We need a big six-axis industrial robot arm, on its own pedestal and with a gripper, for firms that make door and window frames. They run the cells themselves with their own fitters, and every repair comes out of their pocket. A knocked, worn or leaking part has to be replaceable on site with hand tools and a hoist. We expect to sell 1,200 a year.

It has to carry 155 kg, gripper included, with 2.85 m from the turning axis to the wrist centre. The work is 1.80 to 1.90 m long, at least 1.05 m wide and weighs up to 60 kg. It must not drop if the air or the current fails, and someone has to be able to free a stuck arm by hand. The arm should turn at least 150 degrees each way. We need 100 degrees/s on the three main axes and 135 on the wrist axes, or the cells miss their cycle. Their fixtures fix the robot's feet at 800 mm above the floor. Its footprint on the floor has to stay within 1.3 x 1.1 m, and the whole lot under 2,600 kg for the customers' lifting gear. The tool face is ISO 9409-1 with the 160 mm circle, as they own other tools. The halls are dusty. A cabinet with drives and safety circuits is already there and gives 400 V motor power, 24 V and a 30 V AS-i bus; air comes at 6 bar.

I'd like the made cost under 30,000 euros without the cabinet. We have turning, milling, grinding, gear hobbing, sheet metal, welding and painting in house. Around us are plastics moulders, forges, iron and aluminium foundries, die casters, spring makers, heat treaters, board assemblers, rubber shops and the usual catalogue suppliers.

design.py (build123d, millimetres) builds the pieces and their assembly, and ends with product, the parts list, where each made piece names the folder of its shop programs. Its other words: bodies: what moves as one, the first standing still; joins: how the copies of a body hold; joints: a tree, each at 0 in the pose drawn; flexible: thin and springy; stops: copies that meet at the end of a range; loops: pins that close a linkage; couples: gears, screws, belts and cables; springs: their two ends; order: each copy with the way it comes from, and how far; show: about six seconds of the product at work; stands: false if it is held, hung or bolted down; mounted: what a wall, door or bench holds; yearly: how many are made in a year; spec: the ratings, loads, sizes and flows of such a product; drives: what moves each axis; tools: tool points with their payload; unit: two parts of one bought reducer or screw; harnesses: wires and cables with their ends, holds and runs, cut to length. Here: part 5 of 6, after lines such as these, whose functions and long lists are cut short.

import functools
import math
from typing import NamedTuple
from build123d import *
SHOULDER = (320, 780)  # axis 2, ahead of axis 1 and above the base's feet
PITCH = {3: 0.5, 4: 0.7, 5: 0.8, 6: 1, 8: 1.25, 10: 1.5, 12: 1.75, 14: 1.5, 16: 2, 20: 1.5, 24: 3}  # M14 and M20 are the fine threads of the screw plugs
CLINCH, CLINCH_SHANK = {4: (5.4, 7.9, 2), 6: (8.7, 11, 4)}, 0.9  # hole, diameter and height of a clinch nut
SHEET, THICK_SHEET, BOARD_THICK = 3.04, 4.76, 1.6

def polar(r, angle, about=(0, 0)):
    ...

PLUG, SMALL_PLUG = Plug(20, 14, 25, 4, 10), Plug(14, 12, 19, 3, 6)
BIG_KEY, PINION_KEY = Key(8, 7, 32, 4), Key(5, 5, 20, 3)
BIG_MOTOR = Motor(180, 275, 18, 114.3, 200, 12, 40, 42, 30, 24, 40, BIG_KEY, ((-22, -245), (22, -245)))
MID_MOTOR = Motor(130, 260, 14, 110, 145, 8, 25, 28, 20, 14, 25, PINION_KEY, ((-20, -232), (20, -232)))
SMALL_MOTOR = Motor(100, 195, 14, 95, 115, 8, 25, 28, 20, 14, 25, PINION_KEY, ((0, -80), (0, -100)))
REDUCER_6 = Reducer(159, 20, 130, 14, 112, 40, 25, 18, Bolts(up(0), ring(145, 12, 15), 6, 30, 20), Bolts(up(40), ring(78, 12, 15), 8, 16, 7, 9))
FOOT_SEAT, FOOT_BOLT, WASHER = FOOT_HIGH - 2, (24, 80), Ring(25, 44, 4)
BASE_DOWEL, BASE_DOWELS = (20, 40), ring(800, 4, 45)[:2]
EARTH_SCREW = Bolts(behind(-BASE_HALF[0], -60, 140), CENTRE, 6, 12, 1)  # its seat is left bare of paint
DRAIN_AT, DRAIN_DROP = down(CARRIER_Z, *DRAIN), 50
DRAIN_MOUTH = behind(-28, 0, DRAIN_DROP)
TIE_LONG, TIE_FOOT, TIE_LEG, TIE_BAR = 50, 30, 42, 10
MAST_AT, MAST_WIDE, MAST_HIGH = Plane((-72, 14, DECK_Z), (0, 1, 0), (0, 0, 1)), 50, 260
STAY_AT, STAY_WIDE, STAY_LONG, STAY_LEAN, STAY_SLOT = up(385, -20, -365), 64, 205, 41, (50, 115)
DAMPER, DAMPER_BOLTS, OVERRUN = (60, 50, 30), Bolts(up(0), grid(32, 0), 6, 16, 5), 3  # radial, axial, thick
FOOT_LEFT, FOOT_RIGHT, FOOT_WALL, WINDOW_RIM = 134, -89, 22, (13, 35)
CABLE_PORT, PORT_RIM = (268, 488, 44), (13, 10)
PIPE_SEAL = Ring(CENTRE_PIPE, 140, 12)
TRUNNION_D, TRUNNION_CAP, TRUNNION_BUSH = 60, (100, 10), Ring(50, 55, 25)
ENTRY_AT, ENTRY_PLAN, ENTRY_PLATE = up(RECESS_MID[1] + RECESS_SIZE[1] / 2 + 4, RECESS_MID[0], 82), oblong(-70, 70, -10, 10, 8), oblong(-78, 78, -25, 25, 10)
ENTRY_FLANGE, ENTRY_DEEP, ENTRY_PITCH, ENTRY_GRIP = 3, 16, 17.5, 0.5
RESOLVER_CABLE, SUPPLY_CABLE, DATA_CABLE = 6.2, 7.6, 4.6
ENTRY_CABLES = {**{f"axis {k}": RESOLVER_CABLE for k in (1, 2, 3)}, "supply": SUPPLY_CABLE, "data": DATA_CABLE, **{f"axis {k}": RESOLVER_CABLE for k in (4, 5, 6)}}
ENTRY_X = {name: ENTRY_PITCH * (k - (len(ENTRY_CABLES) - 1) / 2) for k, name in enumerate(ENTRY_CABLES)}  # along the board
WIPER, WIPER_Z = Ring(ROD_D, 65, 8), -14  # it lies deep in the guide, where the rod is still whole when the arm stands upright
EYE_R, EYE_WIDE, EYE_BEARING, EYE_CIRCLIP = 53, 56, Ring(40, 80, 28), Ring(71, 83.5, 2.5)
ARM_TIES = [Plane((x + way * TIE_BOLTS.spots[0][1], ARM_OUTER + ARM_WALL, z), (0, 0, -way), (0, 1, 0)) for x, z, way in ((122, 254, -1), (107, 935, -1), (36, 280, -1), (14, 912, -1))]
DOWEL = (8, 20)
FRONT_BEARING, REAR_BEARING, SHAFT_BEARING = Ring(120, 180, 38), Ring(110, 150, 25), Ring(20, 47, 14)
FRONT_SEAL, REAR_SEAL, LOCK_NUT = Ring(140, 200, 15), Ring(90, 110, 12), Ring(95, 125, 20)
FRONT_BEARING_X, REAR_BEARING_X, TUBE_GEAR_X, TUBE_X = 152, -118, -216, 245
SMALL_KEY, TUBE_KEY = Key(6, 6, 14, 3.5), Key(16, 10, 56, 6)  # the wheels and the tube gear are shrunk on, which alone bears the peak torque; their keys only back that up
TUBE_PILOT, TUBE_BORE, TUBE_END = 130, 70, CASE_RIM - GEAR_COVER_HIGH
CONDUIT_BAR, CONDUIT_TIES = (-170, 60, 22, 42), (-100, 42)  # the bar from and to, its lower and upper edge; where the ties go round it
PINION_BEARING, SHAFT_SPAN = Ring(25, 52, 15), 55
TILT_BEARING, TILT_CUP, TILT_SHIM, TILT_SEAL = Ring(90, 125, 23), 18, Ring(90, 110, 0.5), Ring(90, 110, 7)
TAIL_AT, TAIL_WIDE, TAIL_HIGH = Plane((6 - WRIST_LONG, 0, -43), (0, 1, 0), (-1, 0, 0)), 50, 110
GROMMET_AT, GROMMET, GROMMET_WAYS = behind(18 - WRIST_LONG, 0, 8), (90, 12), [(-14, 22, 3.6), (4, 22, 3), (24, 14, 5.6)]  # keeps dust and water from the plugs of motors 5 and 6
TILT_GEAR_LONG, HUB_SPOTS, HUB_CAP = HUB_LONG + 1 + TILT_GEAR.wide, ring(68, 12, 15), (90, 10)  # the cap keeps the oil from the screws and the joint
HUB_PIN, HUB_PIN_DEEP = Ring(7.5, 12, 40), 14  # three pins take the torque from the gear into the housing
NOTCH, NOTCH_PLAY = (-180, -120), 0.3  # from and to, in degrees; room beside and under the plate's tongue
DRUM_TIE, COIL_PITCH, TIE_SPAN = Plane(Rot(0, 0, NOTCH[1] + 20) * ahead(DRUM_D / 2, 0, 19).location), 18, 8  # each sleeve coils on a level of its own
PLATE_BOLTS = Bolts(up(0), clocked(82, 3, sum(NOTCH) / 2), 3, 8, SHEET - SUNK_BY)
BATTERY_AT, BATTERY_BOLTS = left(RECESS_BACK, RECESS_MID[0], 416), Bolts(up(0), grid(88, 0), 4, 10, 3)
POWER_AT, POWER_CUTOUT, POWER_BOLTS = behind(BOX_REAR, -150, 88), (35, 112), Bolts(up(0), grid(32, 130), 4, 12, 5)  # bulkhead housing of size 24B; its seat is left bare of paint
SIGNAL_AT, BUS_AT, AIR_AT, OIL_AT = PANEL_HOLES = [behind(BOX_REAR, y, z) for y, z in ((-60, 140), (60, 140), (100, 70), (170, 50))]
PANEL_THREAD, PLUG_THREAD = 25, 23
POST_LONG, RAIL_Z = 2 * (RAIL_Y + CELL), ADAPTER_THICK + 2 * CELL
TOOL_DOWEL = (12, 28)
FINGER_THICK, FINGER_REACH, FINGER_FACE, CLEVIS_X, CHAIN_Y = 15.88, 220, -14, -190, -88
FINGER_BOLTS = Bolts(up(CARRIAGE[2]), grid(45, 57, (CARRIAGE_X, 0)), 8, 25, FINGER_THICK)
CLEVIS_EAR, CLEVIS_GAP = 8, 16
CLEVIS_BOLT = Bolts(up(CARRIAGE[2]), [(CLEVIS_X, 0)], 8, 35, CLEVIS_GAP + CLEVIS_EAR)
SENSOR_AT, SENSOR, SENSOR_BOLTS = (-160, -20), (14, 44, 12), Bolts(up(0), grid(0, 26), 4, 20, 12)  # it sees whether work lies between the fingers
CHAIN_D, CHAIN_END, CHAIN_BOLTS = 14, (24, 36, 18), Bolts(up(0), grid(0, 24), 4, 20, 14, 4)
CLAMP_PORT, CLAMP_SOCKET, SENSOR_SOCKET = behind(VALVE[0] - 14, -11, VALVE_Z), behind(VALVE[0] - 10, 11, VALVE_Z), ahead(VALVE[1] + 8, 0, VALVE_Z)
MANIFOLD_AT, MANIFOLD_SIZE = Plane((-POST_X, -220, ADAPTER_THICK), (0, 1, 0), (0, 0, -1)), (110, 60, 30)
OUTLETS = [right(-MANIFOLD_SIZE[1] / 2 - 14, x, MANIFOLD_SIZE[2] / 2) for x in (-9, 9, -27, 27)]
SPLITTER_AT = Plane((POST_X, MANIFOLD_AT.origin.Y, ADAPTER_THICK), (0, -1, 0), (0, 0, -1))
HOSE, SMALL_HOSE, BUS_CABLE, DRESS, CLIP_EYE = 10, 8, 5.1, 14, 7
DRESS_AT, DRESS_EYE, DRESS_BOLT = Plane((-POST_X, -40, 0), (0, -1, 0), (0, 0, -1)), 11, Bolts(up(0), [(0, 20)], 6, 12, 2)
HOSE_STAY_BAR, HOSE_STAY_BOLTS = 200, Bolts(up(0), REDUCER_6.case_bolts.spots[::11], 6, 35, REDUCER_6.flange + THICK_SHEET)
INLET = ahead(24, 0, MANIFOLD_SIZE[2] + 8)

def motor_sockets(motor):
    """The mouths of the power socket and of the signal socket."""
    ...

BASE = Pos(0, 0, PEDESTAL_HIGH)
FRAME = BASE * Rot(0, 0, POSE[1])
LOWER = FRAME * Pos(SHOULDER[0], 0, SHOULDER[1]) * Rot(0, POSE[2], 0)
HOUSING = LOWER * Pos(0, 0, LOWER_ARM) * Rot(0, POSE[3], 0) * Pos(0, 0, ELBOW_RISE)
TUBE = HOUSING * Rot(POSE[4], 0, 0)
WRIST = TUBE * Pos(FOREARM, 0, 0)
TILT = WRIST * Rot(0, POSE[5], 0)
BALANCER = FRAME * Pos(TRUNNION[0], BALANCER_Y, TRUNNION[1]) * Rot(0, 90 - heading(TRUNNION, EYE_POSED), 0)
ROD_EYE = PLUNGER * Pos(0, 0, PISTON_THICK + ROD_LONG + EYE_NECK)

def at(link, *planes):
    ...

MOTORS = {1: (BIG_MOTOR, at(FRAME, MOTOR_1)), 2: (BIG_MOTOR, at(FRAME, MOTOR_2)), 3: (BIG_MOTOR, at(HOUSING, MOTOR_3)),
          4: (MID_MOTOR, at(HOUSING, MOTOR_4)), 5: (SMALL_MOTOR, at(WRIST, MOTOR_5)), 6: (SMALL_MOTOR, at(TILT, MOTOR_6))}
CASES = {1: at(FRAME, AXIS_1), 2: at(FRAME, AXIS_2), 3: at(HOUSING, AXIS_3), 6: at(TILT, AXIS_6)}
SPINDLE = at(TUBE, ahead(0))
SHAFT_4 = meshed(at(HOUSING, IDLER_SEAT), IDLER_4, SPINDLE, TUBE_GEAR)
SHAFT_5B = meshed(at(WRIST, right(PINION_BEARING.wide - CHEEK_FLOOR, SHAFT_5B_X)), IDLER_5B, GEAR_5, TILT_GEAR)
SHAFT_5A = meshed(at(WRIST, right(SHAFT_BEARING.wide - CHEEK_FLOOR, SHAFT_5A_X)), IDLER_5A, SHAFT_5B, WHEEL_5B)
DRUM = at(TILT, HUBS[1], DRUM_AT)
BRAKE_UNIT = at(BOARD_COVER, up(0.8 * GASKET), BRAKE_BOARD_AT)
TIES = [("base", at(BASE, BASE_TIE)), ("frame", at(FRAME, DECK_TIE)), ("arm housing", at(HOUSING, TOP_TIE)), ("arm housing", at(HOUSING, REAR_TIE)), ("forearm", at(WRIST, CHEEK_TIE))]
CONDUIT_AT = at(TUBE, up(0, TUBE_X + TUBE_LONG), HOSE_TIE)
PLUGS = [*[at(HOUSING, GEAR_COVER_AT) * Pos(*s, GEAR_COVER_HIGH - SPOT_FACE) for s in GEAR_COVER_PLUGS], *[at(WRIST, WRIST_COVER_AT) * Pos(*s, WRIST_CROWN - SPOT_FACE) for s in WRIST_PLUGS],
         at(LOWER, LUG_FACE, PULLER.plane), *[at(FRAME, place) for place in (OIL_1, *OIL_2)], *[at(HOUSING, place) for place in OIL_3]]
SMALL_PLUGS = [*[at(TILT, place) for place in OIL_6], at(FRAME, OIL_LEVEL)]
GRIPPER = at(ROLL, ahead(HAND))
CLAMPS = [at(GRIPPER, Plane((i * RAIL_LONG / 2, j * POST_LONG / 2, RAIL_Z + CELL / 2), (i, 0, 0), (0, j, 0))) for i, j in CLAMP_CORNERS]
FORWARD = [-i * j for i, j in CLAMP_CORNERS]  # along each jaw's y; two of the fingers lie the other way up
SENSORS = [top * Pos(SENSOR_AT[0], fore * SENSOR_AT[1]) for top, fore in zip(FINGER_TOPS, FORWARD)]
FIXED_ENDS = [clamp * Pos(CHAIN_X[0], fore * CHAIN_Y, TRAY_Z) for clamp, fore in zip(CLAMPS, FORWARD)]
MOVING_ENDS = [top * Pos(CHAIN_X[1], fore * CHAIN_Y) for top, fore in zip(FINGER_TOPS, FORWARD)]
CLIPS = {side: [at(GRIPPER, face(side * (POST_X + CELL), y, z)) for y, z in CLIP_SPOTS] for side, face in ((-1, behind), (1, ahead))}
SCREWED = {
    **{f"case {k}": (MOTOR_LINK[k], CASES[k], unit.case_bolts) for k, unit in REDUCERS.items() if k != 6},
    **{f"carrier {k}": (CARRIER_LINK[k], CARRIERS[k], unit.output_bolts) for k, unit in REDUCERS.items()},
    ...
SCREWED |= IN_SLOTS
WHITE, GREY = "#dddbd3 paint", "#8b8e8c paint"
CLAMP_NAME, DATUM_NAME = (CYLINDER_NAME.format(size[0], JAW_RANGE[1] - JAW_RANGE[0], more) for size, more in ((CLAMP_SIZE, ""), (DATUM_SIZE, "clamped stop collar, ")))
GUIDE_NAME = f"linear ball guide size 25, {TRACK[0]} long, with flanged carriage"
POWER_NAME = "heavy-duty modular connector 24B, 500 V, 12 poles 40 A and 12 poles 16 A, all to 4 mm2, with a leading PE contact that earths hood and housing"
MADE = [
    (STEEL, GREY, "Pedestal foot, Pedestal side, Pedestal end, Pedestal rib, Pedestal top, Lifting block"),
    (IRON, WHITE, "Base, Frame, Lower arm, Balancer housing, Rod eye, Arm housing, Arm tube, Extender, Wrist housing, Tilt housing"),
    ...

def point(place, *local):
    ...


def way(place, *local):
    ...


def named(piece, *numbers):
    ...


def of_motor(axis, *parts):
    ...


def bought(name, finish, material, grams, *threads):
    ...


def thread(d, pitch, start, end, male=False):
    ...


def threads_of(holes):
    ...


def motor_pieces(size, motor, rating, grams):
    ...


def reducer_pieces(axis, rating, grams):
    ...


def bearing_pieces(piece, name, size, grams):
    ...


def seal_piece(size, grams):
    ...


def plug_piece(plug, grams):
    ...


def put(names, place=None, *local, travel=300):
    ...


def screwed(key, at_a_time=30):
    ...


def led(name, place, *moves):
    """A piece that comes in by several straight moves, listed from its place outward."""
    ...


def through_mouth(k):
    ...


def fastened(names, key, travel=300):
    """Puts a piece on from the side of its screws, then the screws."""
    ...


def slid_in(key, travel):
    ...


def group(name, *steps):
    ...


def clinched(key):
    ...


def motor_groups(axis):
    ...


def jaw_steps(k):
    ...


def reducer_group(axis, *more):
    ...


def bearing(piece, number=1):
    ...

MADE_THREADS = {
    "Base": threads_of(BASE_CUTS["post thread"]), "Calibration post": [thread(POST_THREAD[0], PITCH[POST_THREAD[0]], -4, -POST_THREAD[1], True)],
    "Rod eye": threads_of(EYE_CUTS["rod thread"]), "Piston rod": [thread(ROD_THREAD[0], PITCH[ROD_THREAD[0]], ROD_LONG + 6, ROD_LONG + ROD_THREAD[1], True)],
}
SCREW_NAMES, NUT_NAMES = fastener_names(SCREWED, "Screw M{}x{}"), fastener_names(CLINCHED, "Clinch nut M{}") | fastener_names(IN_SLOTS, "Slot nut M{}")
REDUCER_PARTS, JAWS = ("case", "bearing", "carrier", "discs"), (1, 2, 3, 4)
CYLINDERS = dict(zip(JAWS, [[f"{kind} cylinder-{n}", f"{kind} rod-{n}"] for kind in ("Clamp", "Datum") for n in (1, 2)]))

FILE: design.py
WELDED = [  # MAG fillet welds
    *[(wall, deck) for wall in named("Pedestal side", 1, 2) + named("Pedestal end", 1, 2) + named("Pedestal rib", 1, 2, 3, 4) for deck in ("Pedestal foot-1", "Pedestal top-1")],
    *[(end, side) for end in named("Pedestal end", 1, 2) for side in named("Pedestal side", 1, 2)],
    *zip(named("Pedestal rib", 1, 2, 3, 4), named("Pedestal side", 1, 2, 2, 1)), *zip(named("Lifting block", 1, 2, 3, 4), named("Pedestal side", 1, 1, 2, 2)),
    ("Connector floor-1", "Connector box-1"), ("Connector rim-1", "Connector box-1"),
]
FORE, AFT, LEFT, RIGHT, BELOW = (1, 0, 0), (-1, 0, 0), (0, 1, 0), (0, -1, 0), (0, 0, -1)
# The joint faces of the gear cover and of the wrist cover get flange sealant. The tube shaft goes chilled into its front cone, and a press holds the tube gear on its shoulder until it is cold.
# Roller bearings that come apart go in ring by ring, the outer ones into their housings and covers first
# A press holds the balancer's springs down until the eye is on, and a jack in place of its cap pushes the eye out to the front shaft
# The hood and the signal plugs belong to the floor cables, and are plugged in last
ORDER = [
    put("Pedestal foot"), put(named("Pedestal end", 1, 2), BASE), put(named("Pedestal side", 1, 2), BASE, travel=800), put(named("Pedestal rib", 1, 2, 3, 4), BASE, travel=800),
    put(named("Lifting block", 1, 2), BASE, *RIGHT), put(named("Lifting block", 3, 4), BASE, *LEFT), put("Pedestal top", BASE), put(named("Base dowel", 1, 2), BASE),
    *[step for k in MOTORS for step in motor_groups(k)],
    reducer_group(1, *fastened("Centre gear", "centre gear")), reducer_group(2), reducer_group(3), reducer_group(6),
    group("floor", *clinched("tie 1"), *fastened(["Tie bracket-1"], "tie 1")), group("box", *clinched("power socket"), put("Connector floor", BASE, *BELOW), put("Connector rim", BASE)),
    *[group(f"arm bracket {k}", *clinched(f"arm tie {k}")) for k in (1, 2, 3, 4)],
    group("column", put("Frame"), put("Pipe seal", FRAME, *BELOW), *fastened("@gearbox 1", "case 1"), put("Stop pin", FRAME, *BELOW), *fastened("Base", "carrier 1"),
          put("Drain elbow", BASE, *BELOW), *fastened("@floor", "bottom plate"), put("Cable guide", FRAME, travel=800), *fastened("Sync plate", "sync plate", 40)),
    put("@column", BASE), *[put(named(piece, k, k + 1), BASE, travel=110) for k in (1, 3, 5, 7) for piece in ("Foot washer", "Foot bolt")],
    put("Calibration post", BASE, travel=40), *screwed("earth"), *fastened("@box", "box"), *fastened("Power socket, Power hood", "power socket"),
    *[put([f"Signal socket-{k}", f"Signal plug-{k}"], BASE, *AFT) for k in (1, 2)], put("Air fitting, Drain coupling", BASE, *AFT), put(named("Panel nut", 1, 2, 3, 4), BASE, *FORE, travel=50),
    *fastened("Harness mast", "mast"), *fastened(["Tie bracket-2"], "tie 2", 60), *fastened("Shoulder stay", "stay"), *fastened("@motor 1", "motor 1", 700),
    *fastened("@gearbox 2", "case 2", 600), *fastened("@motor 2", "motor 2"), *screwed("gauge"),
    group("lower arm", put("Lower arm"),
          *[step for k in (1, 2, 3, 4) for step in (through_mouth(k), *screwed(f"arm tie {k}"))],
          *fastened(["Damper-1"], "damper 1"), *fastened(["Damper-2"], "damper 2")),
    *fastened("@lower arm", "carrier 2", 600),
    group("plunger", put("Piston rod"), *fastened("Piston", "piston")),
    group("eye", put("Rod eye"), put(bearing("Eye"), ROD_EYE, *RIGHT), put("Eye circlip", ROD_EYE, *RIGHT), put("Eye spacer", ROD_EYE, *LEFT)),
    group("balancer", put("Balancer housing"), put(["Trunnion bush-1"], BALANCER, *RIGHT), put(["Trunnion bush-2"], BALANCER, *LEFT), *fastened("Guide sleeve", "guide"), put("Rod seal", BALANCER),
          put("Outer spring, Inner spring, Core spring", BALANCER, *BELOW, travel=600), put("@plunger", BALANCER, *BELOW, travel=800), put("@eye", BALANCER),
          *fastened("Balancer plate", "balancer plate"), put(named("Lock plug", *range(1, 7)), BALANCER, *BELOW, travel=60), *fastened("Balancer cap", "balancer cap")),
    put("@balancer", BALANCER, *AFT, travel=500), *[put([f"{piece}-{k}"], FRAME, *side) for piece in ("Trunnion pin", "End cover") for k, side in ((1, RIGHT), (2, LEFT))],
    *fastened("Front shaft", "front shaft"),
    group("spindle", put("Tube shaft"), put(["Tube bush-2"], TUBE, *FORE), put("Cable tube", TUBE, *AFT, travel=600), put(["Tube bush-1"], TUBE, *AFT)),
    group("tube", put("Arm tube"), *fastened("@spindle", "tube"), *fastened("Tube hatch", "hatch")),
    *[group(f"shaft {name}", put(f"Pinion shaft {name}"), put([f"Wheel key-{k}"], shaft, *FORE), put(f"Wheel {name}", shaft, 0, 0, side))
      for k, (name, shaft, side) in enumerate((("4", SHAFT_4, -1), ("5A", SHAFT_5A, -1), ("5B", SHAFT_5B, 1)), 1)],
    group("gear cover", put("Gear cover"), put("Rear seal", HOUSING, *FORE)),
    group("upper arm", put("Arm housing"), put(bearing("Front"), HOUSING, *FORE), put("Front seal", HOUSING, *FORE), put("@tube", HOUSING, *FORE, travel=600),
          put(bearing("Rear"), HOUSING, *AFT), put("Preload ring", HOUSING, *AFT), led("Tube key-1", SPINDLE, (10, 0, 0), (0, 0, -200)),
          put(bearing("Shaft", 1), HOUSING, *AFT), put("@shaft 4", HOUSING, *AFT), put("Tube gear", HOUSING, *AFT), put("Lock nut", HOUSING, *AFT), put(bearing("Shaft", 2), HOUSING, *AFT),
          put(named("Dowel", 1, 2), HOUSING, *AFT), *fastened("@gear cover", "gear cover"),
          *fastened("@motor 4", "motor 4", 500), *fastened("@gearbox 3", "case 3"), *fastened("@motor 3", "motor 3", 400),
          *fastened(["Damper-3"], "damper 3"), *fastened(["Damper-4"], "damper 4"), *fastened(["Tie bracket-3"], "tie 3"), *fastened(["Tie bracket-4"], "tie 4")),
    put("@upper arm", LOWER, *LEFT), *screwed("carrier 3"),
    group("extender", put("Extender"), put(["Dowel-5"], TUBE, *AFT), put(["Dowel-6"], TUBE, *FORE)),
    put("@extender", TUBE, *FORE), *screwed("extender", 3),
    put(named("Board spacer", 1, 2, 3, 4), FRAME, *LEFT), *fastened("Measurement board", "measurement board"), *fastened("Battery", "battery"), put("Entry grommet", FRAME), *fastened("Entry plate", "entry", 60),
    group("hand", put("Tilt housing"), *fastened("@gearbox 6", "case 6"), *fastened("Hose stay", "hose stay"),
          *fastened("@motor 6", "motor 6"), *fastened("Motor cap", "motor cap"), *fastened("Tool flange", "carrier 6")),
    group("wrist", put("Wrist housing"), put(["Tilt seal-1"], WRIST, *RIGHT), put(["Tilt seal-2"], WRIST, *LEFT), put(bearing("Tilt", 1), WRIST, *RIGHT), put(bearing("Tilt", 2), WRIST, *LEFT),
          put(bearing("Shaft", 3), WRIST, *RIGHT), put(bearing("Pinion", 1), WRIST, *RIGHT),
          put("@hand", TILT, *FORE, travel=400), *fastened("Tilt gear", "tilt gear"), put(named("Hub pin", 1, 2, 3), WRIST, *RIGHT), put("Hub cap", WRIST, *RIGHT),
          put("Tilt shim", WRIST, *LEFT), *fastened("Support trunnion", "support"),
          put("@shaft 5A", WRIST, *RIGHT), put("@shaft 5B", WRIST, *RIGHT), put(bearing("Shaft", 4), WRIST, *RIGHT), put(bearing("Pinion", 2), WRIST, *RIGHT),
          put(named("Dowel", 3, 4), WRIST, *RIGHT), *fastened("Wrist cover", "wrist cover"),
          *fastened("@motor 5", "motor 5"), *fastened(["Tie bracket-5"], "tie 5"), put("Wrist grommet", WRIST, *AFT), *fastened("Wrist bracket", "wrist bracket")),
    put("@wrist", TUBE, *FORE), *screwed("wrist", 3), *fastened("Conduit bar", "conduit bar"),
    # The cores of motor 6 are threaded through plate and liner, and plugged through the bare trunnion; then these two slide home
    put("Trunnion liner", DRUM, travel=100), put("Coil plate", DRUM, travel=50), put(named("Plate screw", 1, 2, 3), DRUM, travel=50),
    group("gripper", put(named("Gripper post", 1, 2) + named("Gripper upright", 1, 2)), *[slid_in(key, POST_LONG + 20) for key in ("manifold", "adapter", "rails", "splitter")],
          *[put(named(clip, 1, 2, 3, 4), GRIPPER, *LEFT, travel=POST_LONG) for clip in ("Hose clip", "Cable clip")],
          *fastened("Gripper adapter", "adapter"), put(named("Gripper rail", 1, 2), GRIPPER), *[slid_in(f"{key} {k}", 850) for key in ("clamp", "saddle") for k in JAWS], *screwed("rails"),
          *fastened("Air manifold", "manifold"), *fastened("Bus splitter", "splitter"), *fastened("Dress clamp", "dress clamp"), *[step for k in JAWS for step in jaw_steps(k)]),
    put("Tool dowel, Centring ring", GRIPPER), *fastened("@gripper", "tool"),
    group("brake unit", put("Brake board"), put(named("Brake button", *range(1, 7)), BRAKE_UNIT), put(named("Board spacer", 5, 6, 7, 8), BRAKE_UNIT), put("Board cover", BRAKE_UNIT),
          put("Button guard", BRAKE_UNIT), *screwed("brake board")),
    put("Cover gasket", FRAME, *LEFT), *fastened("@brake unit", "board cover"), *fastened("Cable cover", "cable cover"), put("Lid gasket", BASE, travel=60), *fastened("Connector lid", "lid", 60), *screwed("rim"),
    *[put([f"{piece}-{k}"], place, travel=40) for piece, places in (("Screw plug", PLUGS), ("Small screw plug", SMALL_PLUGS)) for k, place in enumerate(places, 1)],  # once the six gearboxes are filled with oil
]

# ---------------------------------------------------------------- wiring
# Supply rails, all from the controller's cabinet, which also holds the drives, the contactors and the stop button:
#   400 V, three phases and earth for each motor, from its own drive: 14 A (axes 1 to 3), 6 A (axis 4), 4.8 A (axes 5 and 6),
#     three times that at peak; floor cable, power socket, loose cores through axis 1, and from the mast one screened cable to each motor.
#     Axis 1 twists the 0.44 m that lie along it by 380 degrees a metre; the thickest core bears 820, the data cable 430.
#   24 V 4 A, fused in the cabinet: floor cable, signal socket, measurement board (its 12 V feed the resolvers' exciter), and on to the brake buttons.
#     When the cabinet is dead, a portable battery takes the floor cable's place on pins 5 and 6 of the signal socket. BRAKE stays off, so only a pressed button frees an axis.
#   BRAKE, 24 V 3.6 A, switched with the drives' contactors, so that a stop drops every brake: through a diode and a 1 A fuse of the brake board to each coil.
#   7.2 V from the battery keep the turn counters alive. Each resolver and brake is reached by one cable of four twisted pairs from the measurement board.
#     The brake's pair is of 0.5 mm2: with 7 m of floor cable, every coil gets 22.6 V or more.
#   RS-485 has a twisted pair to itself, and inside the arm a screened 120 ohm cable.
#   A core of its own in the floor cable earths hood, socket and box through the connector's PE contact, and from there the base.
#   AS-i, 30 V 0.4 A, and 24 V 0.5 A for the valves: floor cable, second signal socket, one cable along the air hose, distributor, and the module on each cylinder,
#     which switches its valve and reads the jaw's position and its work sensor.
# Air, 6 bar, reaches the four valves through the manifold. When air or current fails, a spring lock holds each rod, and the work stays gripped.
MOTOR_CABLE = {1: (4, 14), 2: (4, 14), 3: (4, 14), 4: (1.5, 6), 5: (0.75, 4.8), 6: (0.75, 4.8)}  # mm2, A
BRAKE_AMPS = {1: 0.75, 2: 0.75, 3: 0.75, 4: 0.55, 5: 0.4, 6: 0.4}
CONTROL_NETS = ["BRAKE", "GND", "BRAKE", "GND", "+24V", "GND", "RS485_A", "RS485_B"]  # in twisted pairs
SUPPLY_PINS = (2, 4, 6, 5, 1, 3)  # those of the signal socket, in the order of the board's
LINK_NETS = ["+24V", "BR1", "BR2", "BR3", "BRAKE", "GND", "BR4", "BR5", "BR6", "GND"]
COLOURS = ["white", "brown", "green", "yellow", "grey", "pink", "blue", "red", "black", "violet"]
PHASES = {"U": "brown", "V": "black", "W": "grey", "PE": "green-yellow"}
BUS_NETS = {"ASI+": ("brown", 0.4), "AUX-": ("white", 0.5), "ASI-": ("blue", 0.4), "AUX+": ("black", 0.5)}
ABOVE, CONDUIT, EARTH_PIN = (0, 0, 1), 28, "PE"
SIGNAL_CORE, BRAKE_CORE, SUPPLY_CORE = 0.14, 0.5, 0.75  # mm2
CORES, TRUNK, ARM_BUNDLE = 24, 35, 26  # across the harness in the base, at the mast, and beyond motor 2
POWER_PLUG = {"by": "heavy-duty 25", "amps": 16, "mm2": 4}  # of its smaller contacts


def motor_nets(axis):
    """Four twisted pairs: exciter, sine, cosine and brake, each with its own return."""
    return [f"EXC{(axis + 1) // 2}", "GND", f"SIN{axis}", "GND", f"COS{axis}", "GND", f"BR{axis}", "GND"]


def lie(place, spot, direction, word="along"):
    return {"at": point(place, *spot), word: way(place, *direction)}


def past(place, *spots):
    return [point(place, *spot) for spot in spots]


def beside_bar(copy, place, d):
    """A cable tie that holds a bundle d across against the bar of a bracket."""
    return {"tie": copy, **lie(place, (0, -SHEET - d / 2, TIE_LEG - TIE_BAR / 2), FORE)}


def on_bar(copy, place, d):
    return {"tie": copy, **lie(place, (0, -SHEET / 2, TIE_LEG + d / 2), FORE)}


def motor_ends(axis):
    motor, place = MOTORS[axis]
    plugs = ("Mini-Fit 2x2", "Micro-Fit 2x4") if motor is SMALL_MOTOR else ("M23 6", "M17 8")
    return {f"{end} {axis}": {"on": of_motor(axis, "stator")[0], "by": plug, "row": way(at(place, mouth), *FORE), **lie(at(place, mouth), (0, 0, 0), ABOVE, "out")}
            for end, plug, mouth in zip(("motor", "resolver"), plugs, motor_sockets(motor))}


def power_cores(axis):
    return [[net if net == "PE" else f"{net}{axis}", str(4 * axis - 4 + pin), str(pin), colour, MOTOR_CABLE[axis][1] * (net != "PE")] for pin, (net, colour) in enumerate(PHASES.items(), 1)]


def signal_cores(axis):
    return [[net, str(pin), str(pin), f"{COLOURS[pin - 1]} {BRAKE_CORE if pin > 6 else SIGNAL_CORE} mm2", BRAKE_AMPS[axis] if pin > 6 else 0.02] for pin, net in enumerate(motor_nets(axis), 1)]


def motor_cables(axis):
    far = f"{axis} strip" if axis == 6 else axis
    return [{"kind": f"4x{MOTOR_CABLE[axis][0]} screened robot cable", "from": "jackets", "to": f"motor {far}", "cores": power_cores(axis)},
            {"kind": f"4x2x{SIGNAL_CORE} screened robot cable", "d": RESOLVER_CABLE, "from": f"axis {axis}", "to": f"resolver {far}", "cores": signal_cores(axis)}]


def wrist_cores():
    """Beyond the cheek the cores of motor 6 lie loose in two sleeves, power and signals apart, which coil round axis 5. The signal pairs stay twisted."""
    return [[net, f"{end} 6 strip.{pin}", f"{end} 6.{pin}", f"{size}{colour} flex", amps]
            for end, size, cores in (("motor", f"{MOTOR_CABLE[6][0]} mm2 ", power_cores(6)), ("resolver", "", signal_cores(6))) for net, _, pin, colour, amps in cores]


def control_cores():
    return [[net, str(pin), str(pin), COLOURS[pin - 1], 0.05 if "RS" in net else 1.8] for pin, net in enumerate(CONTROL_NETS, 1)]


def supply_cores():
    """From the end of the jackets, where they follow the motors' cores, to the board."""
    cores = [control_cores()[pin - 1] for pin in SUPPLY_PINS]
    return [[net, str(4 * len(MOTORS) + int(pin)), str(k), colour, amps] for k, (net, pin, _, colour, amps) in enumerate(cores, 1)]


def base_cores():
    """Below the mast the cores of the motors and of the 24 V supply lie loose, to bear the twist of axis 1."""
    return [*[[net, f"power.{pin}", f"jackets.{pin}", f"{MOTOR_CABLE[axis][0]} mm2 {colour} flex 600 V", amps] for axis in MOTORS for net, pin, _, colour, amps in power_cores(axis)],
            *[[net, f"signal.{near}", f"jackets.{pin}", f"{SUPPLY_CORE} mm2 {colour} flex 600 V", amps] for near, (net, pin, _, colour, amps) in zip(SUPPLY_PINS, supply_cores())]]


def control_cable(start, end):
    return {"kind": "4x2x1 screened cable", "d": 10.5, "from": start, "to": end, "cores": [[net, a, b, colour + " 0.25 mm2" * ("RS" in net), amps] for net, a, b, colour, amps in control_cores()]}


def bus_cable(start, end):
    return {"kind": "2x2x0.34 robot cable", "d": BUS_CABLE, "from": start, "to": end, "cores": [[net, str(pin), str(pin), *core] for pin, (net, core) in enumerate(BUS_NETS.items(), 1)]}


def sleeved(*via):
    return {"via": list(via), "cover": "sleeve"}


def tied(*via):
    return {"via": list(via), "cover": "ties"}


def inside_bar(copy, place):
    return {"tie": copy, **lie(place, (0, DRESS / 2, TIE_LEG - TIE_BAR / 2), FORE)}


def fitting(copy, place, z=0, out=ABOVE):
    return {"on": copy, "by": "fitting", **lie(place, (0, 0, z), out, "out")}


def to_cabinet(name, end, y, *cables):
    """A floor cable or hose, as far as it lies beside the pedestal."""
    return {"name": name, "ends": {"robot": end, "cabinet": {"by": "open", "at": [-1100, y, 14], "out": list(FORE)}},
            "runs": [["robot", 1200, *past(BASE, (-800, y, 30), (-850, y, -500), (-920, y, -740)), "cabinet"]], "cables": list(cables)}


def hose(d, start, end, finish="#2f7f9f plastic"):
    return {"kind": f"PU hose {d}x{round(0.7 * d)}", "d": d, "finish": finish, "from": start, "to": end}


def socket(copy, place, plug="M12 4"):
    return {"on": copy, "by": plug, **lie(place, (0, 0, 0), ABOVE, "out")}


def jaw_lines(name, side, source, place, clip, port, end, line):
    """Four hoses or cables from the block on one post: two go up that post in clips, two straight to the lower jaws."""
    jaws = (2, 4, 1, 3) if side < 0 else (4, 2, 3, 1)  # upper near and far, lower near and far
    outlets = sorted((at(GRIPPER, place, outlet) for outlet in OUTLETS), key=lambda outlet: -outlet.position.Z)

    def by(*spots):
        return past(GRIPPER, *[(side * x, y, z) for x, y, z in spots])

    first, second, third, fourth = JAW_LINES[side]
    vias = [[first[0], *by((255, -150, 15)), "clip 1", 322, "clip 2", first[1], *by((185, 430, 60))], [second[0], *by((285, -150, 40)), "clip 3", 322, "clip 4", second[1], *by((130, 450, 85), (0, 480, 120))],
            [third, *by((270, -290, 20), (200, -410, 70))], [fourth, *by((265, -310, -15), (150, -440, 0), (-80, -480, 90))]]
    return {"name": name,
            "ends": {**{f"outlet {k}": end(source, outlet) for k, outlet in zip(jaws, outlets)}, **{f"clamp {k}": end(CYLINDERS[k][0], at(CLAMPS[k - 1], port)) for k in jaws}},
            "holds": {f"clip {n}": {"by": f"{clip}-{n}", **lie(spot, (0, 0, CLIP_EYE), FORE)} for n, spot in enumerate(CLIPS[side], 1)},
            "runs": [[f"outlet {k}", *via, f"clamp {k}"] for k, via in zip(jaws, vias)], "cables": [line(f"outlet {k}", f"clamp {k}") for k in jaws]}


def sensor_lead(k):
    clamp, fore = CLAMPS[k - 1], FORWARD[k - 1]
    before, *bend, after = past(clamp, *[(x, fore * CHAIN_Y, z) for x, z in ((-310, -48), (-170, -53), (-55, -53), (4, 4), (-55, 61), (-128, 61))])
    return {"name": f"Sensor lead {k}",
            "ends": {"module": socket(CYLINDERS[k][0], at(clamp, SENSOR_SOCKET), "M8 3"),
                     "sensor": {"on": f"Work sensor-{k}", "by": "lead", **lie(SENSORS[k - 1], (0, -fore * SENSOR[1] / 2, SENSOR[2] / 2), (0, -fore, 0), "out")}},
            "holds": {hold: {"by": f"Chain end-{n}", **lie(ends[k - 1], (0, 0, CHAIN_END[2] / 2), FORE)} for hold, n, ends in (("fixed", k, FIXED_ENDS), ("moving", k + 4, MOVING_ENDS))},
            "runs": [["module", 380, before, "fixed"], {"via": ["fixed", 446, *bend, "moving"], "cover": "conduit 10"}, ["moving", 88, after, "sensor"]],
            "cables": [{"kind": "3x0.25 chain cable", "from": "module", "to": "sensor", "cores": [["+24V", "1", "1", "brown", 0.03], ["GND", "2", "2", "blue", 0.03], ["WORK", "3", "3", "black", 0.01]]}]}


def through_grommet(way):
    return past(at(WRIST, GROMMET_AT), *[(*GROMMET_WAYS[way][:2], z) for z in (GROMMET[1] + 6, -4)])


def to_board(name, long):
    """A cable from the fan into its way in the entry grommet, and on to its socket."""
    return ["fan", long, f"way {name}", 76 if name == "data" else 66, name]


def coil(end, z, long, inner):
    """A sleeve of motor 6: from the end of its jacket round the drum to its tie, and on through notch and bore to its plug."""
    angles = range(*COIL_ANGLES)
    shares = [k / (len(angles) - 1) for k in range(len(angles))]
    turns = past(DRUM, *[(*polar(COIL_R - COIL_TAPER * share, angle), z + COIL_DROP * (1 - share)) for angle, share in zip(angles, shares)])
    inside = past(DRUM, (*polar(26, sum(NOTCH) / 2), z), (*polar(12, NOTCH[0]), z - 14))
    return [["cheek", 45, f"{end} strip"], sleeved(f"{end} strip", long, *turns, f"{end} drum"), sleeved(f"{end} drum", inner, *inside, end)]


COIL_ANGLES, COIL_R, COIL_TAPER, COIL_DROP = (150, -450, -30), 46, 11, 3  # the coil as it is laid: from, to and step in degrees, and how it closes on its tie
SLEEVES = {"motor 6": (6.2, COIL_PITCH / 2, 590, 125), "resolver 6": (4.7, -COIL_PITCH / 2, 580, 115)}  # across, place on the drum, length of the coil and from there to the plug
JAW_LINES = {-1: ((270, 290), (340, 630), 445, 815), 1: ((235, 260), (305, 595), 385, 740)}
STAY_TIE = polar(STAY_LONG - 42, STAY_LEAN, (0, 20))
ARM_HARNESS = {
    "name": "Arm", "after": "Entry plate-1",  # its tail is tied and plugged while the wrist still hangs in front of the extender
    "ends": {
        "power": {"on": "Power hood-1", "drawn": "Power socket-1", **POWER_PLUG, **lie(at(BASE, POWER_AT), (0, 0, -12), BELOW, "out")},
        "signal": {"on": "Signal plug-1", "drawn": "Signal socket-1", "by": "M23 8", **lie(at(BASE, SIGNAL_AT), (0, 0, -20), BELOW, "out")},
        "earth": {"on": SCREW_NAMES["earth"][0], "by": "ring M6", "row": way(BASE, *AFT), **lie(at(BASE, EARTH_SCREW.plane), (0, 0, 0), LEFT, "out")},
        # These plugs come on their cables and pass the entry plate, and the split grommet closes round the cables behind them
        **{end: {"board": "Measurement board-1", "ref": f"J{k}", "out": way(FRAME), "fitted_in_place": True, "keyed": "its own way in the entry grommet"} for k, end in enumerate(ENTRY_CABLES, 1)},
        "jackets": {"by": "strip", "body": "frame", **lie(at(FRAME, MAST_AT), (0, -THICK_SHEET - TRUNK / 2, MAST_HIGH - 76), BELOW)},
        **{f"{end} 6 strip": {"by": "strip", "body": "forearm", **lie(TIES[4][1], (45, -SHEET - 5.5, TIE_LEG - TIE_BAR / 2 + z), FORE)} for end, z in (("motor", 4), ("resolver", -4))},
        **{name: end for axis in MOTORS for name, end in motor_ends(axis).items()},
    },
    "holds": {
        "floor": beside_bar("Tie bracket-1", TIES[0][1], CORES),
        "mast": {"tie": "Harness mast-1", **lie(at(FRAME, MAST_AT), (0, -THICK_SHEET - TRUNK / 2, MAST_HIGH - 26), ABOVE)},
        **{f"way {name}": {"by": "Entry grommet-1", **lie(at(FRAME, ENTRY_AT), (-x, 0, -ENTRY_DEEP / 2), ABOVE)} for name, x in ENTRY_X.items()},
        "fan": lie(at(FRAME, ENTRY_AT), (0, 0, 124), BELOW),
        "fork 1": lie(FRAME, (-290, 200, 720), BELOW),
        "fork 2": lie(FRAME, (30, 405, SHOULDER[1]), (2, 1, 0)),
        "deck": beside_bar("Tie bracket-2", TIES[1][1], ARM_BUNDLE),
        "stay": {"tie": "Shoulder stay-1", **lie(at(FRAME, STAY_AT), (STAY_TIE[0], 12, STAY_TIE[1]), (1, 0, math.tan(math.radians(STAY_LEAN))))},
        "shoulder": beside_bar("Arm bracket-1", at(LOWER, ARM_TIES[0]), ARM_BUNDLE),
        "elbow": beside_bar("Arm bracket-2", at(LOWER, ARM_TIES[1]), ARM_BUNDLE),
        "housing": beside_bar("Tie bracket-3", TIES[2][1], ARM_BUNDLE),
        "fork 3": lie(HOUSING, (270, 305, -150), (-1, 0, -1)),
        "fork 4": lie(HOUSING, (125, 203, 205), (-1, 0, -2)),
        "gear case": on_bar("Tie bracket-4", TIES[3][1], 16),
        "tail": {"tie": "Wrist bracket-1", **lie(at(WRIST, TAIL_AT), (0, -SHEET - 8, TAIL_HIGH - 26), ABOVE)},
        "cheek": beside_bar("Tie bracket-5", TIES[4][1], 11),
        **{f"{end} drum": {"tie": "Trunnion liner-1", **lie(at(DRUM, DRUM_TIE), (0, z, d / 2), AFT)} for end, (d, z, *_) in SLEEVES.items()},
    },
    "runs": [
        tied("power", 330, "floor"), tied("signal", 290, "floor"), ["earth", 170, "floor"],
        ["floor", 855, *past(BASE, (-80, 5, 55), (10, -5, 140), (10, -5, 400)), point(FRAME, -48, 13, 545), "jackets", 50, "mast"],
        tied("mast", 350, *past(FRAME, (-55, 16, 720), (-130, 45, 795)), "fan"), *[to_board(name, long) for name, long in zip(ENTRY_CABLES, (150, 143, 136, 133, 133, 136, 143, 150))],
        tied("mast", 480, *past(FRAME, (-52, 16, 690), (-80, 40, 770), (-200, 130, 830)), "fork 1"), ["fork 1", 150, "motor 1"], ["fork 1", 175, "resolver 1"],
        tied("mast", 540, *past(FRAME, (-50, 18, 690), (-45, 70, 775), (-30, 280, 795)), "fork 2"), ["fork 2", 130, "motor 2"], ["fork 2", 145, "resolver 2"],
        tied("mast", 945, *past(FRAME, (-48, 18, 690), (-30, 60, 755), (70, 190, 745), (170, 262, 610), (250, 205, 500), (CABLE_PORT[0], FOOT_LEFT, CABLE_PORT[1]), (215, 40, 448)), "deck",
             505, *past(FRAME, (203, -85, 435), (160, -160, 425), (50, -230, 415), (25, -310, 445)), "stay"),
        ["stay", 640, *past(LOWER, (40, -330, 20), (75, -280, 150)), "shoulder"], tied("shoulder", 700, "elbow"),
        ["elbow", 910, *past(LOWER, (55, -320, 1040), (90, -390, 1180)), *past(HOUSING, (200, -220, 150)), "housing"],
        tied("housing", 530, *past(HOUSING, (270, 180, 120), (310, 290, -30)), "fork 3"), ["fork 3", 108, "motor 3"], ["fork 3", 145, "resolver 3"],
        tied("housing", 325, *past(HOUSING, (230, 130, 200), (185, 195, 255)), "fork 4"), ["fork 4", 108, "motor 4"], ["fork 4", 120, "resolver 4"],
        tied("housing", 915, *past(HOUSING, (215, 150, 80), (180, 170, -180), (70, 155, -315), (-60, 150, -305)), "gear case"),
        ["gear case", 1670, *past(HOUSING, (-340, 120, -210), (-400, 60, -105), (-340, 8, -15), (TUBE_END, 0, 0), (TUBE_X, 0, 0)), "tail"],
        ["tail", 195, *through_grommet(0), "motor 5"], ["tail", 200, *through_grommet(1), "resolver 5"],
        tied("tail", 450, *through_grommet(2), *past(WRIST, (-390, 70, 0), (-340, 135, 0)), "cheek"),
        *[run for end, (_, z, *lengths) in SLEEVES.items() for run in coil(end, DRUM_TIE.origin.Z + z, *lengths)],
    ],
    "cables": [{"kind": f"6x{SUPPLY_CORE} robot cable", "d": SUPPLY_CABLE, "from": "jackets", "to": "supply", "cores": supply_cores()},
               {"kind": "1x2x0.25 screened robot cable", "d": DATA_CABLE, "from": "signal", "to": "data", "cores": [[net, pin, str(k), *rest] for k, (net, pin, _, *rest) in enumerate(control_cores()[-2:], 1)]},
               *[cable for axis in MOTORS for cable in motor_cables(axis)]],
    "wires": [["PE", f"power.{EARTH_PIN}", "earth.1", "4 mm2 green-yellow"], *base_cores(), *wrist_cores()],
}
AIR_LINE = {
    "name": "Air line", "after": "@gripper",
    "ends": {"base": fitting("Air fitting-1", at(BASE, AIR_AT), -20, BELOW), "gripper": fitting("Air manifold-1", at(GRIPPER, MANIFOLD_AT, INLET)),
             "bus": {"on": "Signal plug-2", "drawn": "Signal socket-2", "by": "M23 8", "keyed": "its insert is turned", **lie(at(BASE, BUS_AT), (0, 0, -20), BELOW, "out")},
             "splitter": socket("Bus splitter-1", at(GRIPPER, SPLITTER_AT, INLET))},
    "holds": {
        "floor": inside_bar("Tie bracket-1", TIES[0][1]),
        "mast": {"tie": "Harness mast-1", **lie(at(FRAME, MAST_AT), (0, DRESS / 2, MAST_HIGH - 26), (-1, 0, 3))},
        "deck": inside_bar("Tie bracket-2", TIES[1][1]),
        "stay": {"tie": "Shoulder stay-1", **lie(at(FRAME, STAY_AT), (STAY_TIE[0], -THICK_SHEET - DRESS / 2, STAY_TIE[1]), (1, 0, -4))},
        "shoulder": beside_bar("Arm bracket-3", at(LOWER, ARM_TIES[2]), DRESS),
        "elbow": beside_bar("Arm bracket-4", at(LOWER, ARM_TIES[3]), DRESS),
        **{hold: on_bar("Conduit bar-1", CONDUIT_AT * Pos(x, 0), CONDUIT) for hold, x in zip(("tube", "forearm"), CONDUIT_TIES)},
        "hand": {"tie": "Hose stay-1", **lie(CASES[6], (HOSE_STAY_BAR, 0, REDUCER_6.flange - CONDUIT / 2), (3, 4, 0))},
        "tool": {"by": "Dress clamp-1", **lie(at(GRIPPER, DRESS_AT), (0, 0, DRESS_EYE), FORE)},
    },
    "runs": [
        ["base", 270, "floor"], ["bus", 285, "floor"],
        tied("floor", 890, *past(BASE, (-90, 30, 55), (-12, 18, 140), (-25, 25, 400), (-62, 50, 490), (-88, 35, 570)), "mast",
             1110, *past(FRAME, (-70, -5, 745), (-20, 70, 830), (60, 215, 770), (150, 290, 600), (228, 205, 478), (CABLE_PORT[0] - 22, FOOT_LEFT, CABLE_PORT[1] - 14), (190, 40, 442)), "deck",
             520, *past(FRAME, (130, -180, 450), (60, -300, 560), (80, -360, 590)), "stay",
             1020, *past(FRAME, (180, -385, 370), (320, -385, 345), (450, -380, 480), (475, -370, 720)), *past(LOWER, (40, -305, 130)), "shoulder", 655, "elbow"),
        {"via": ["elbow", 1700, *past(LOWER, (10, -320, 1040), (110, -375, 1090)), *past(HOUSING, (350, -200, 60), (550, -40, 170)), "tube"], "cover": "spiral"},
        {"via": ["tube", 143, "forearm"], "cover": "conduit 22"},
        {"via": ["forearm", 1380, *past(WRIST, (-410, 150, 110), (-360, 215, -130), (-170, 215, -290), (60, 190, -210), (150, 165, 0)), "hand"], "cover": "grey conduit 22"},
        {"via": ["hand", 1400, *past(GRIPPER, (130, 270, -50), (-120, 400, -45), (-270, 240, -42), (-170, 70, -22)), "tool"], "cover": "braid"},
        ["tool", 162, "gripper"], ["tool", 515, *past(GRIPPER, (-60, -220, -30), (30, -350, -25)), "splitter"],
    ],
    "cables": [hose(HOSE, "base", "gripper"), bus_cable("bus", "splitter")],
}

HARNESSES = [
    ARM_HARNESS, AIR_LINE, *[sensor_lead(k) for k in JAWS],
    jaw_lines("Clamp hoses", -1, "Air manifold-1", MANIFOLD_AT, "Hose clip", CLAMP_PORT, fitting, functools.partial(hose, SMALL_HOSE)),
    jaw_lines("Clamp cables", 1, "Bus splitter-1", SPLITTER_AT, "Cable clip", CLAMP_SOCKET, socket, bus_cable),
    {"name": "Drain hose", "after": "Drain elbow-1", "ends": {"gearbox": fitting("Drain elbow-1", at(BASE, DRAIN_AT, DRAIN_MOUTH)), "panel": fitting("Drain coupling-1", at(BASE, OIL_AT), -20, BELOW)},
     "runs": [["gearbox", 530, *past(BASE, (-360, 85, 70)), "panel"]], "cables": [hose(HOSE, "gearbox", "panel", "black plastic")]},
    to_cabinet("Floor power cable", {"on": "Power socket-1", "drawn": "Power hood-1", **POWER_PLUG, **lie(at(BASE, POWER_AT), (0, 0, 100), ABOVE, "out")}, POWER_AT.origin.Y,
               {"kind": "25x4 screened cable", "from": "robot", "to": "cabinet",
                "cores": [[net, pin, pin, f"{colour} {max(MOTOR_CABLE[axis][0], 1.5)} mm2", amps] for axis in MOTORS for net, pin, _, colour, amps in power_cores(axis)]
                + [["PE", EARTH_PIN, EARTH_PIN, PHASES["PE"], 0]]}),
    *[to_cabinet(name, {"on": f"Signal socket-{k}", "drawn": f"Signal plug-{k}", "by": "M23 8", **lie(at(BASE, place), (0, 0, 80), ABOVE, "out"), **more}, place.origin.Y, cable("robot", "cabinet"))
      for k, name, place, cable, more in ((1, "Floor signal cable", SIGNAL_AT, control_cable, {}), (2, "Floor bus cable", BUS_AT, bus_cable, {"keyed": "its insert is turned"}))],
    to_cabinet("Floor hose", fitting("Air fitting-1", at(BASE, AIR_AT), 52), AIR_AT.origin.Y, hose(HOSE, "robot", "cabinet", "black plastic")),
    {"name": "Battery lead", "after": "Battery-1",
     "ends": {"cell": {"on": "Battery-1", "by": "lead", **lie(at(FRAME, BATTERY_AT), (-10, 0, 40), ABOVE, "out")}, "board": {"board": "Measurement board-1", "ref": "J10"}},
     "runs": [["cell", 80, "board"]], "wires": [["VBAT", "cell.1", "board.1", "AWG24 red", 0.05], ["GND", "cell.2", "board.2", "AWG24 black", 0.05]]},
    {"name": "Brake link", "after": "Cover gasket-1",
     "ends": {"main": {"board": "Measurement board-1", "ref": "J9"}, "buttons": {"board": "Brake board-1", "ref": "J1"}},
     "runs": [["main", 130, "buttons"]],
     "wires": [[net, f"main.{pin}", f"buttons.{pin}", f"AWG20 {COLOURS[pin - 1]} silicone", 0.75 if net[-1].isdigit() else 1.8 if net == "GND" else 3.6] for pin, net in enumerate(LINK_NETS, 1)]},
]

product = {
    "name": "Six-axis industrial robot, 155 kg at 2.85 m",
    "yearly": 1200,
    "pieces": {
        **{name: {"folder": name.lower().replace(" ", "_"), "material": material, "finish": finish, "threads": MADE_THREADS.get(name, [])} for material, finish, names in MADE for name in names.split(", ")},
        # Cap screws are of class 12.9; they and the rod's end go in with locking compound
        **{f"Screw M{b.d}x{b.length}": {"bought": f"ISO4762 M{b.d}x{b.length}", "finish": "blackened steel"} for _, _, b in SCREWED.values()},
        "Plate screw": {"bought": f"ISO10642 M{PLATE_BOLTS.d}x{PLATE_BOLTS.length}", "finish": "blackened steel"},  # with locking compound
        **{f"Clinch nut M{d}": {"bought": f"CLINCH M{d}"} for d in CLINCH},
        **motor_pieces("Big", BIG_MOTOR, "5.5 kW at 2400 rpm, 35 N m and 14 A at stall, 105 N m peak, buried magnets for field weakening to 4000 rpm,", 27000),
        **motor_pieces("Mid", MID_MOTOR, "3.3 kW at 2000 rpm, 16 N m and 6 A, 48 N m peak, to 2400 rpm,", 14000),
        **motor_pieces("Small", SMALL_MOTOR, "2 kW at 3000 rpm, 6.4 N m and 4.8 A, 19 N m peak, to 4500 rpm,", 6500),
        **reducer_pieces(1, "hollow 4000 N m", 100000), **reducer_pieces(2, "size 700 7000 N m", 102000), **reducer_pieces(3, "size 500 4900 N m", 57000), **reducer_pieces(6, "size 42 412 N m", 6300),
        **bearing_pieces("Front bearing", "taper roller bearing 32024 X", FRONT_BEARING, 3300), **bearing_pieces("Rear bearing", "taper roller bearing 32922", REAR_BEARING, 1250),
        # Both rings of the pinion shafts' bearings are tight, so they are ordered with the larger clearance
        **bearing_pieces("Shaft bearing", "cylindrical roller bearing NJ 204 C3", SHAFT_BEARING, 110), **bearing_pieces("Pinion bearing", "cylindrical roller bearing NJ 205 C3", PINION_BEARING, 140),
        **bearing_pieces("Tilt bearing", "taper roller bearing 32918", TILT_BEARING, 820), **bearing_pieces("Eye bearing", "sealed spherical roller bearing BS2-2208", EYE_BEARING, 570),
        "Pipe seal": seal_piece(PIPE_SEAL, 90), "Rod seal": seal_piece(WIPER, 18), "Front seal": seal_piece(FRONT_SEAL, 290), "Rear seal": seal_piece(REAR_SEAL, 60), "Tilt seal": seal_piece(TILT_SEAL, 50),
        "Foot bolt": {"bought": "ISO4017 M{}x{}".format(*FOOT_BOLT)}, "Foot washer": {"bought": "ISO7089 M24"}, "Dowel": {"bought": "ISO2338 {}x{}".format(*DOWEL)},
        **{piece: bought("end cover VK {} x {}, rubber on steel".format(*size), finish, "rubber NBR", grams) for piece, size, finish, grams in (("End cover", TRUNNION_CAP, WHITE, 85), ("Hub cap", HUB_CAP, "black rubber", 70))},
        "Eye circlip": {**bought(f"circlip DIN 472 {EYE_BEARING.d} x {EYE_CIRCLIP.wide}", "blackened steel", "spring steel", 22), "flexible": True},
        "Hub pin": bought(f"spring pin ISO 8752 {HUB_PIN.d} x {HUB_PIN.wide}", "blackened steel", "spring steel", 21),
        "Tilt shim": bought("shim ring DIN 988 {} x {} x {}".format(*TILT_SHIM), "steel", "steel", 12),
        "Lock plug": bought("soft aluminium slug 8 x 6", "aluminium", "aluminium", 0.8),
        "Trunnion bush": bought("wrapped bronze bush ISO 3547 {} x {} x {}".format(*TRUNNION_BUSH), "bronze", "bronze", 90),
        "Lock nut": bought("lock nut KMK 19, M95x2, with locking insert", "steel", "steel", 700, thread(LOCK_NUT.bore, 2, 0, LOCK_NUT.wide)),
        **{f"{piece} key": bought("parallel key DIN 6885 A {} x {} x {}".format(*key), "steel", "steel", grams)
           for piece, key, grams in (("Tube", TUBE_KEY, 65), ("Wheel", SMALL_KEY, 4), ("Big", BIG_KEY, 13), ("Pinion", PINION_KEY, 4))},
        "Screw plug": plug_piece(PLUG, 43), "Small screw plug": plug_piece(SMALL_PLUG, 18),
        "Damper": bought("urethane stop pad {} x {} x {}, 95 Shore A, on a steel plate for two M6".format(*DAMPER), "#cfcbbf plastic", "polyurethane", 190),
        "Finger pad": bought("urethane buffer 50 x 40 on a steel base with sleeve for M8", "#cfcbbf plastic", "polyurethane", 110),
        "Battery": bought("lithium battery pack 7.2 V 3.6 Ah, primary, fused, with lead", "black plastic", "ABS", 90),
        "Brake button": bought("sealed push button for boards 24 V 5 A", "black plastic", "PA6", 4),
        "Board spacer": bought("spacer 3.2 x 6 x 12", "white plastic", "PA6", 0.3),
        "Entry grommet": bought("split cable entry grommet IP65 with strain relief and screen contact, eight ways", "black rubber", "rubber NBR", 70),
        "Wrist grommet": bought(f"split cable entry grommet, round {GROMMET[0]}, three ways", "black rubber", "rubber NBR", 90),
        "Power socket": bought(POWER_NAME, "dark grey paint", "aluminium", 220),
        "Power hood": bought(POWER_NAME, "dark grey paint", "aluminium", 260),
        "Signal socket": bought("M23 panel connector 8 poles 8 A", "nickel", "brass", 70, thread(PANEL_THREAD, 1.5, 0, -20, True), thread(PLUG_THREAD, 1, 7, 18, True)),
        "Signal plug": bought("M23 panel connector 8 poles 8 A", "black plastic", "brass", 90, thread(PLUG_THREAD, 1, 9, 18)),
        "Air fitting": bought("bulkhead hose coupling M25", "nickel", "brass", 140, thread(PANEL_THREAD, 1.5, 0, -20, True)),
        "Drain coupling": bought("self-sealing bulkhead oil coupling M25", "nickel", "brass", 130, thread(PANEL_THREAD, 1.5, 0, -20, True)),
        "Drain elbow": bought("long elbow hose fitting M14x1.5", "nickel", "brass", 110, thread(SMALL_PLUG.d, PITCH[SMALL_PLUG.d], 0, -SMALL_PLUG.long, True)),
        "Tool dowel": {"bought": "ISO2338 {}x{}".format(*TOOL_DOWEL)}, "Base dowel": {"bought": "ISO2338 {}x{}".format(*BASE_DOWEL)},
        **{f"Slot nut M{d}": bought(f"slot nut M{d} for 8 mm slots", "zinc steel", "steel", 17, thread(d, PITCH[d], -4, -11.2)) for d in (6, 8)},
        "Hose clip": bought("hose clip 8 mm for 8 mm slots", "black plastic", "PA6", 3), "Cable clip": bought("cable clip 5 mm for 8 mm slots", "black plastic", "PA6", 3),
        "Guide track": bought(GUIDE_NAME, "steel", "steel", 1090), "Guide carriage": bought(GUIDE_NAME, "steel", "steel", 800, *threads_of(FINGER_BOLTS.tapped)),
        "Clamp cylinder": bought(CLAMP_NAME, "aluminium", "aluminium", 2900), "Clamp rod": bought(CLAMP_NAME, "chrome", "steel", 1200, *threads_of(CLEVIS_BOLT.tapped._replace(depth=CLEVIS_EAR))),
        "Datum cylinder": bought(DATUM_NAME, "aluminium", "aluminium", 3900), "Datum rod": bought(DATUM_NAME, "chrome", "steel", 1400, *threads_of(CLEVIS_BOLT.tapped._replace(depth=CLEVIS_EAR))),
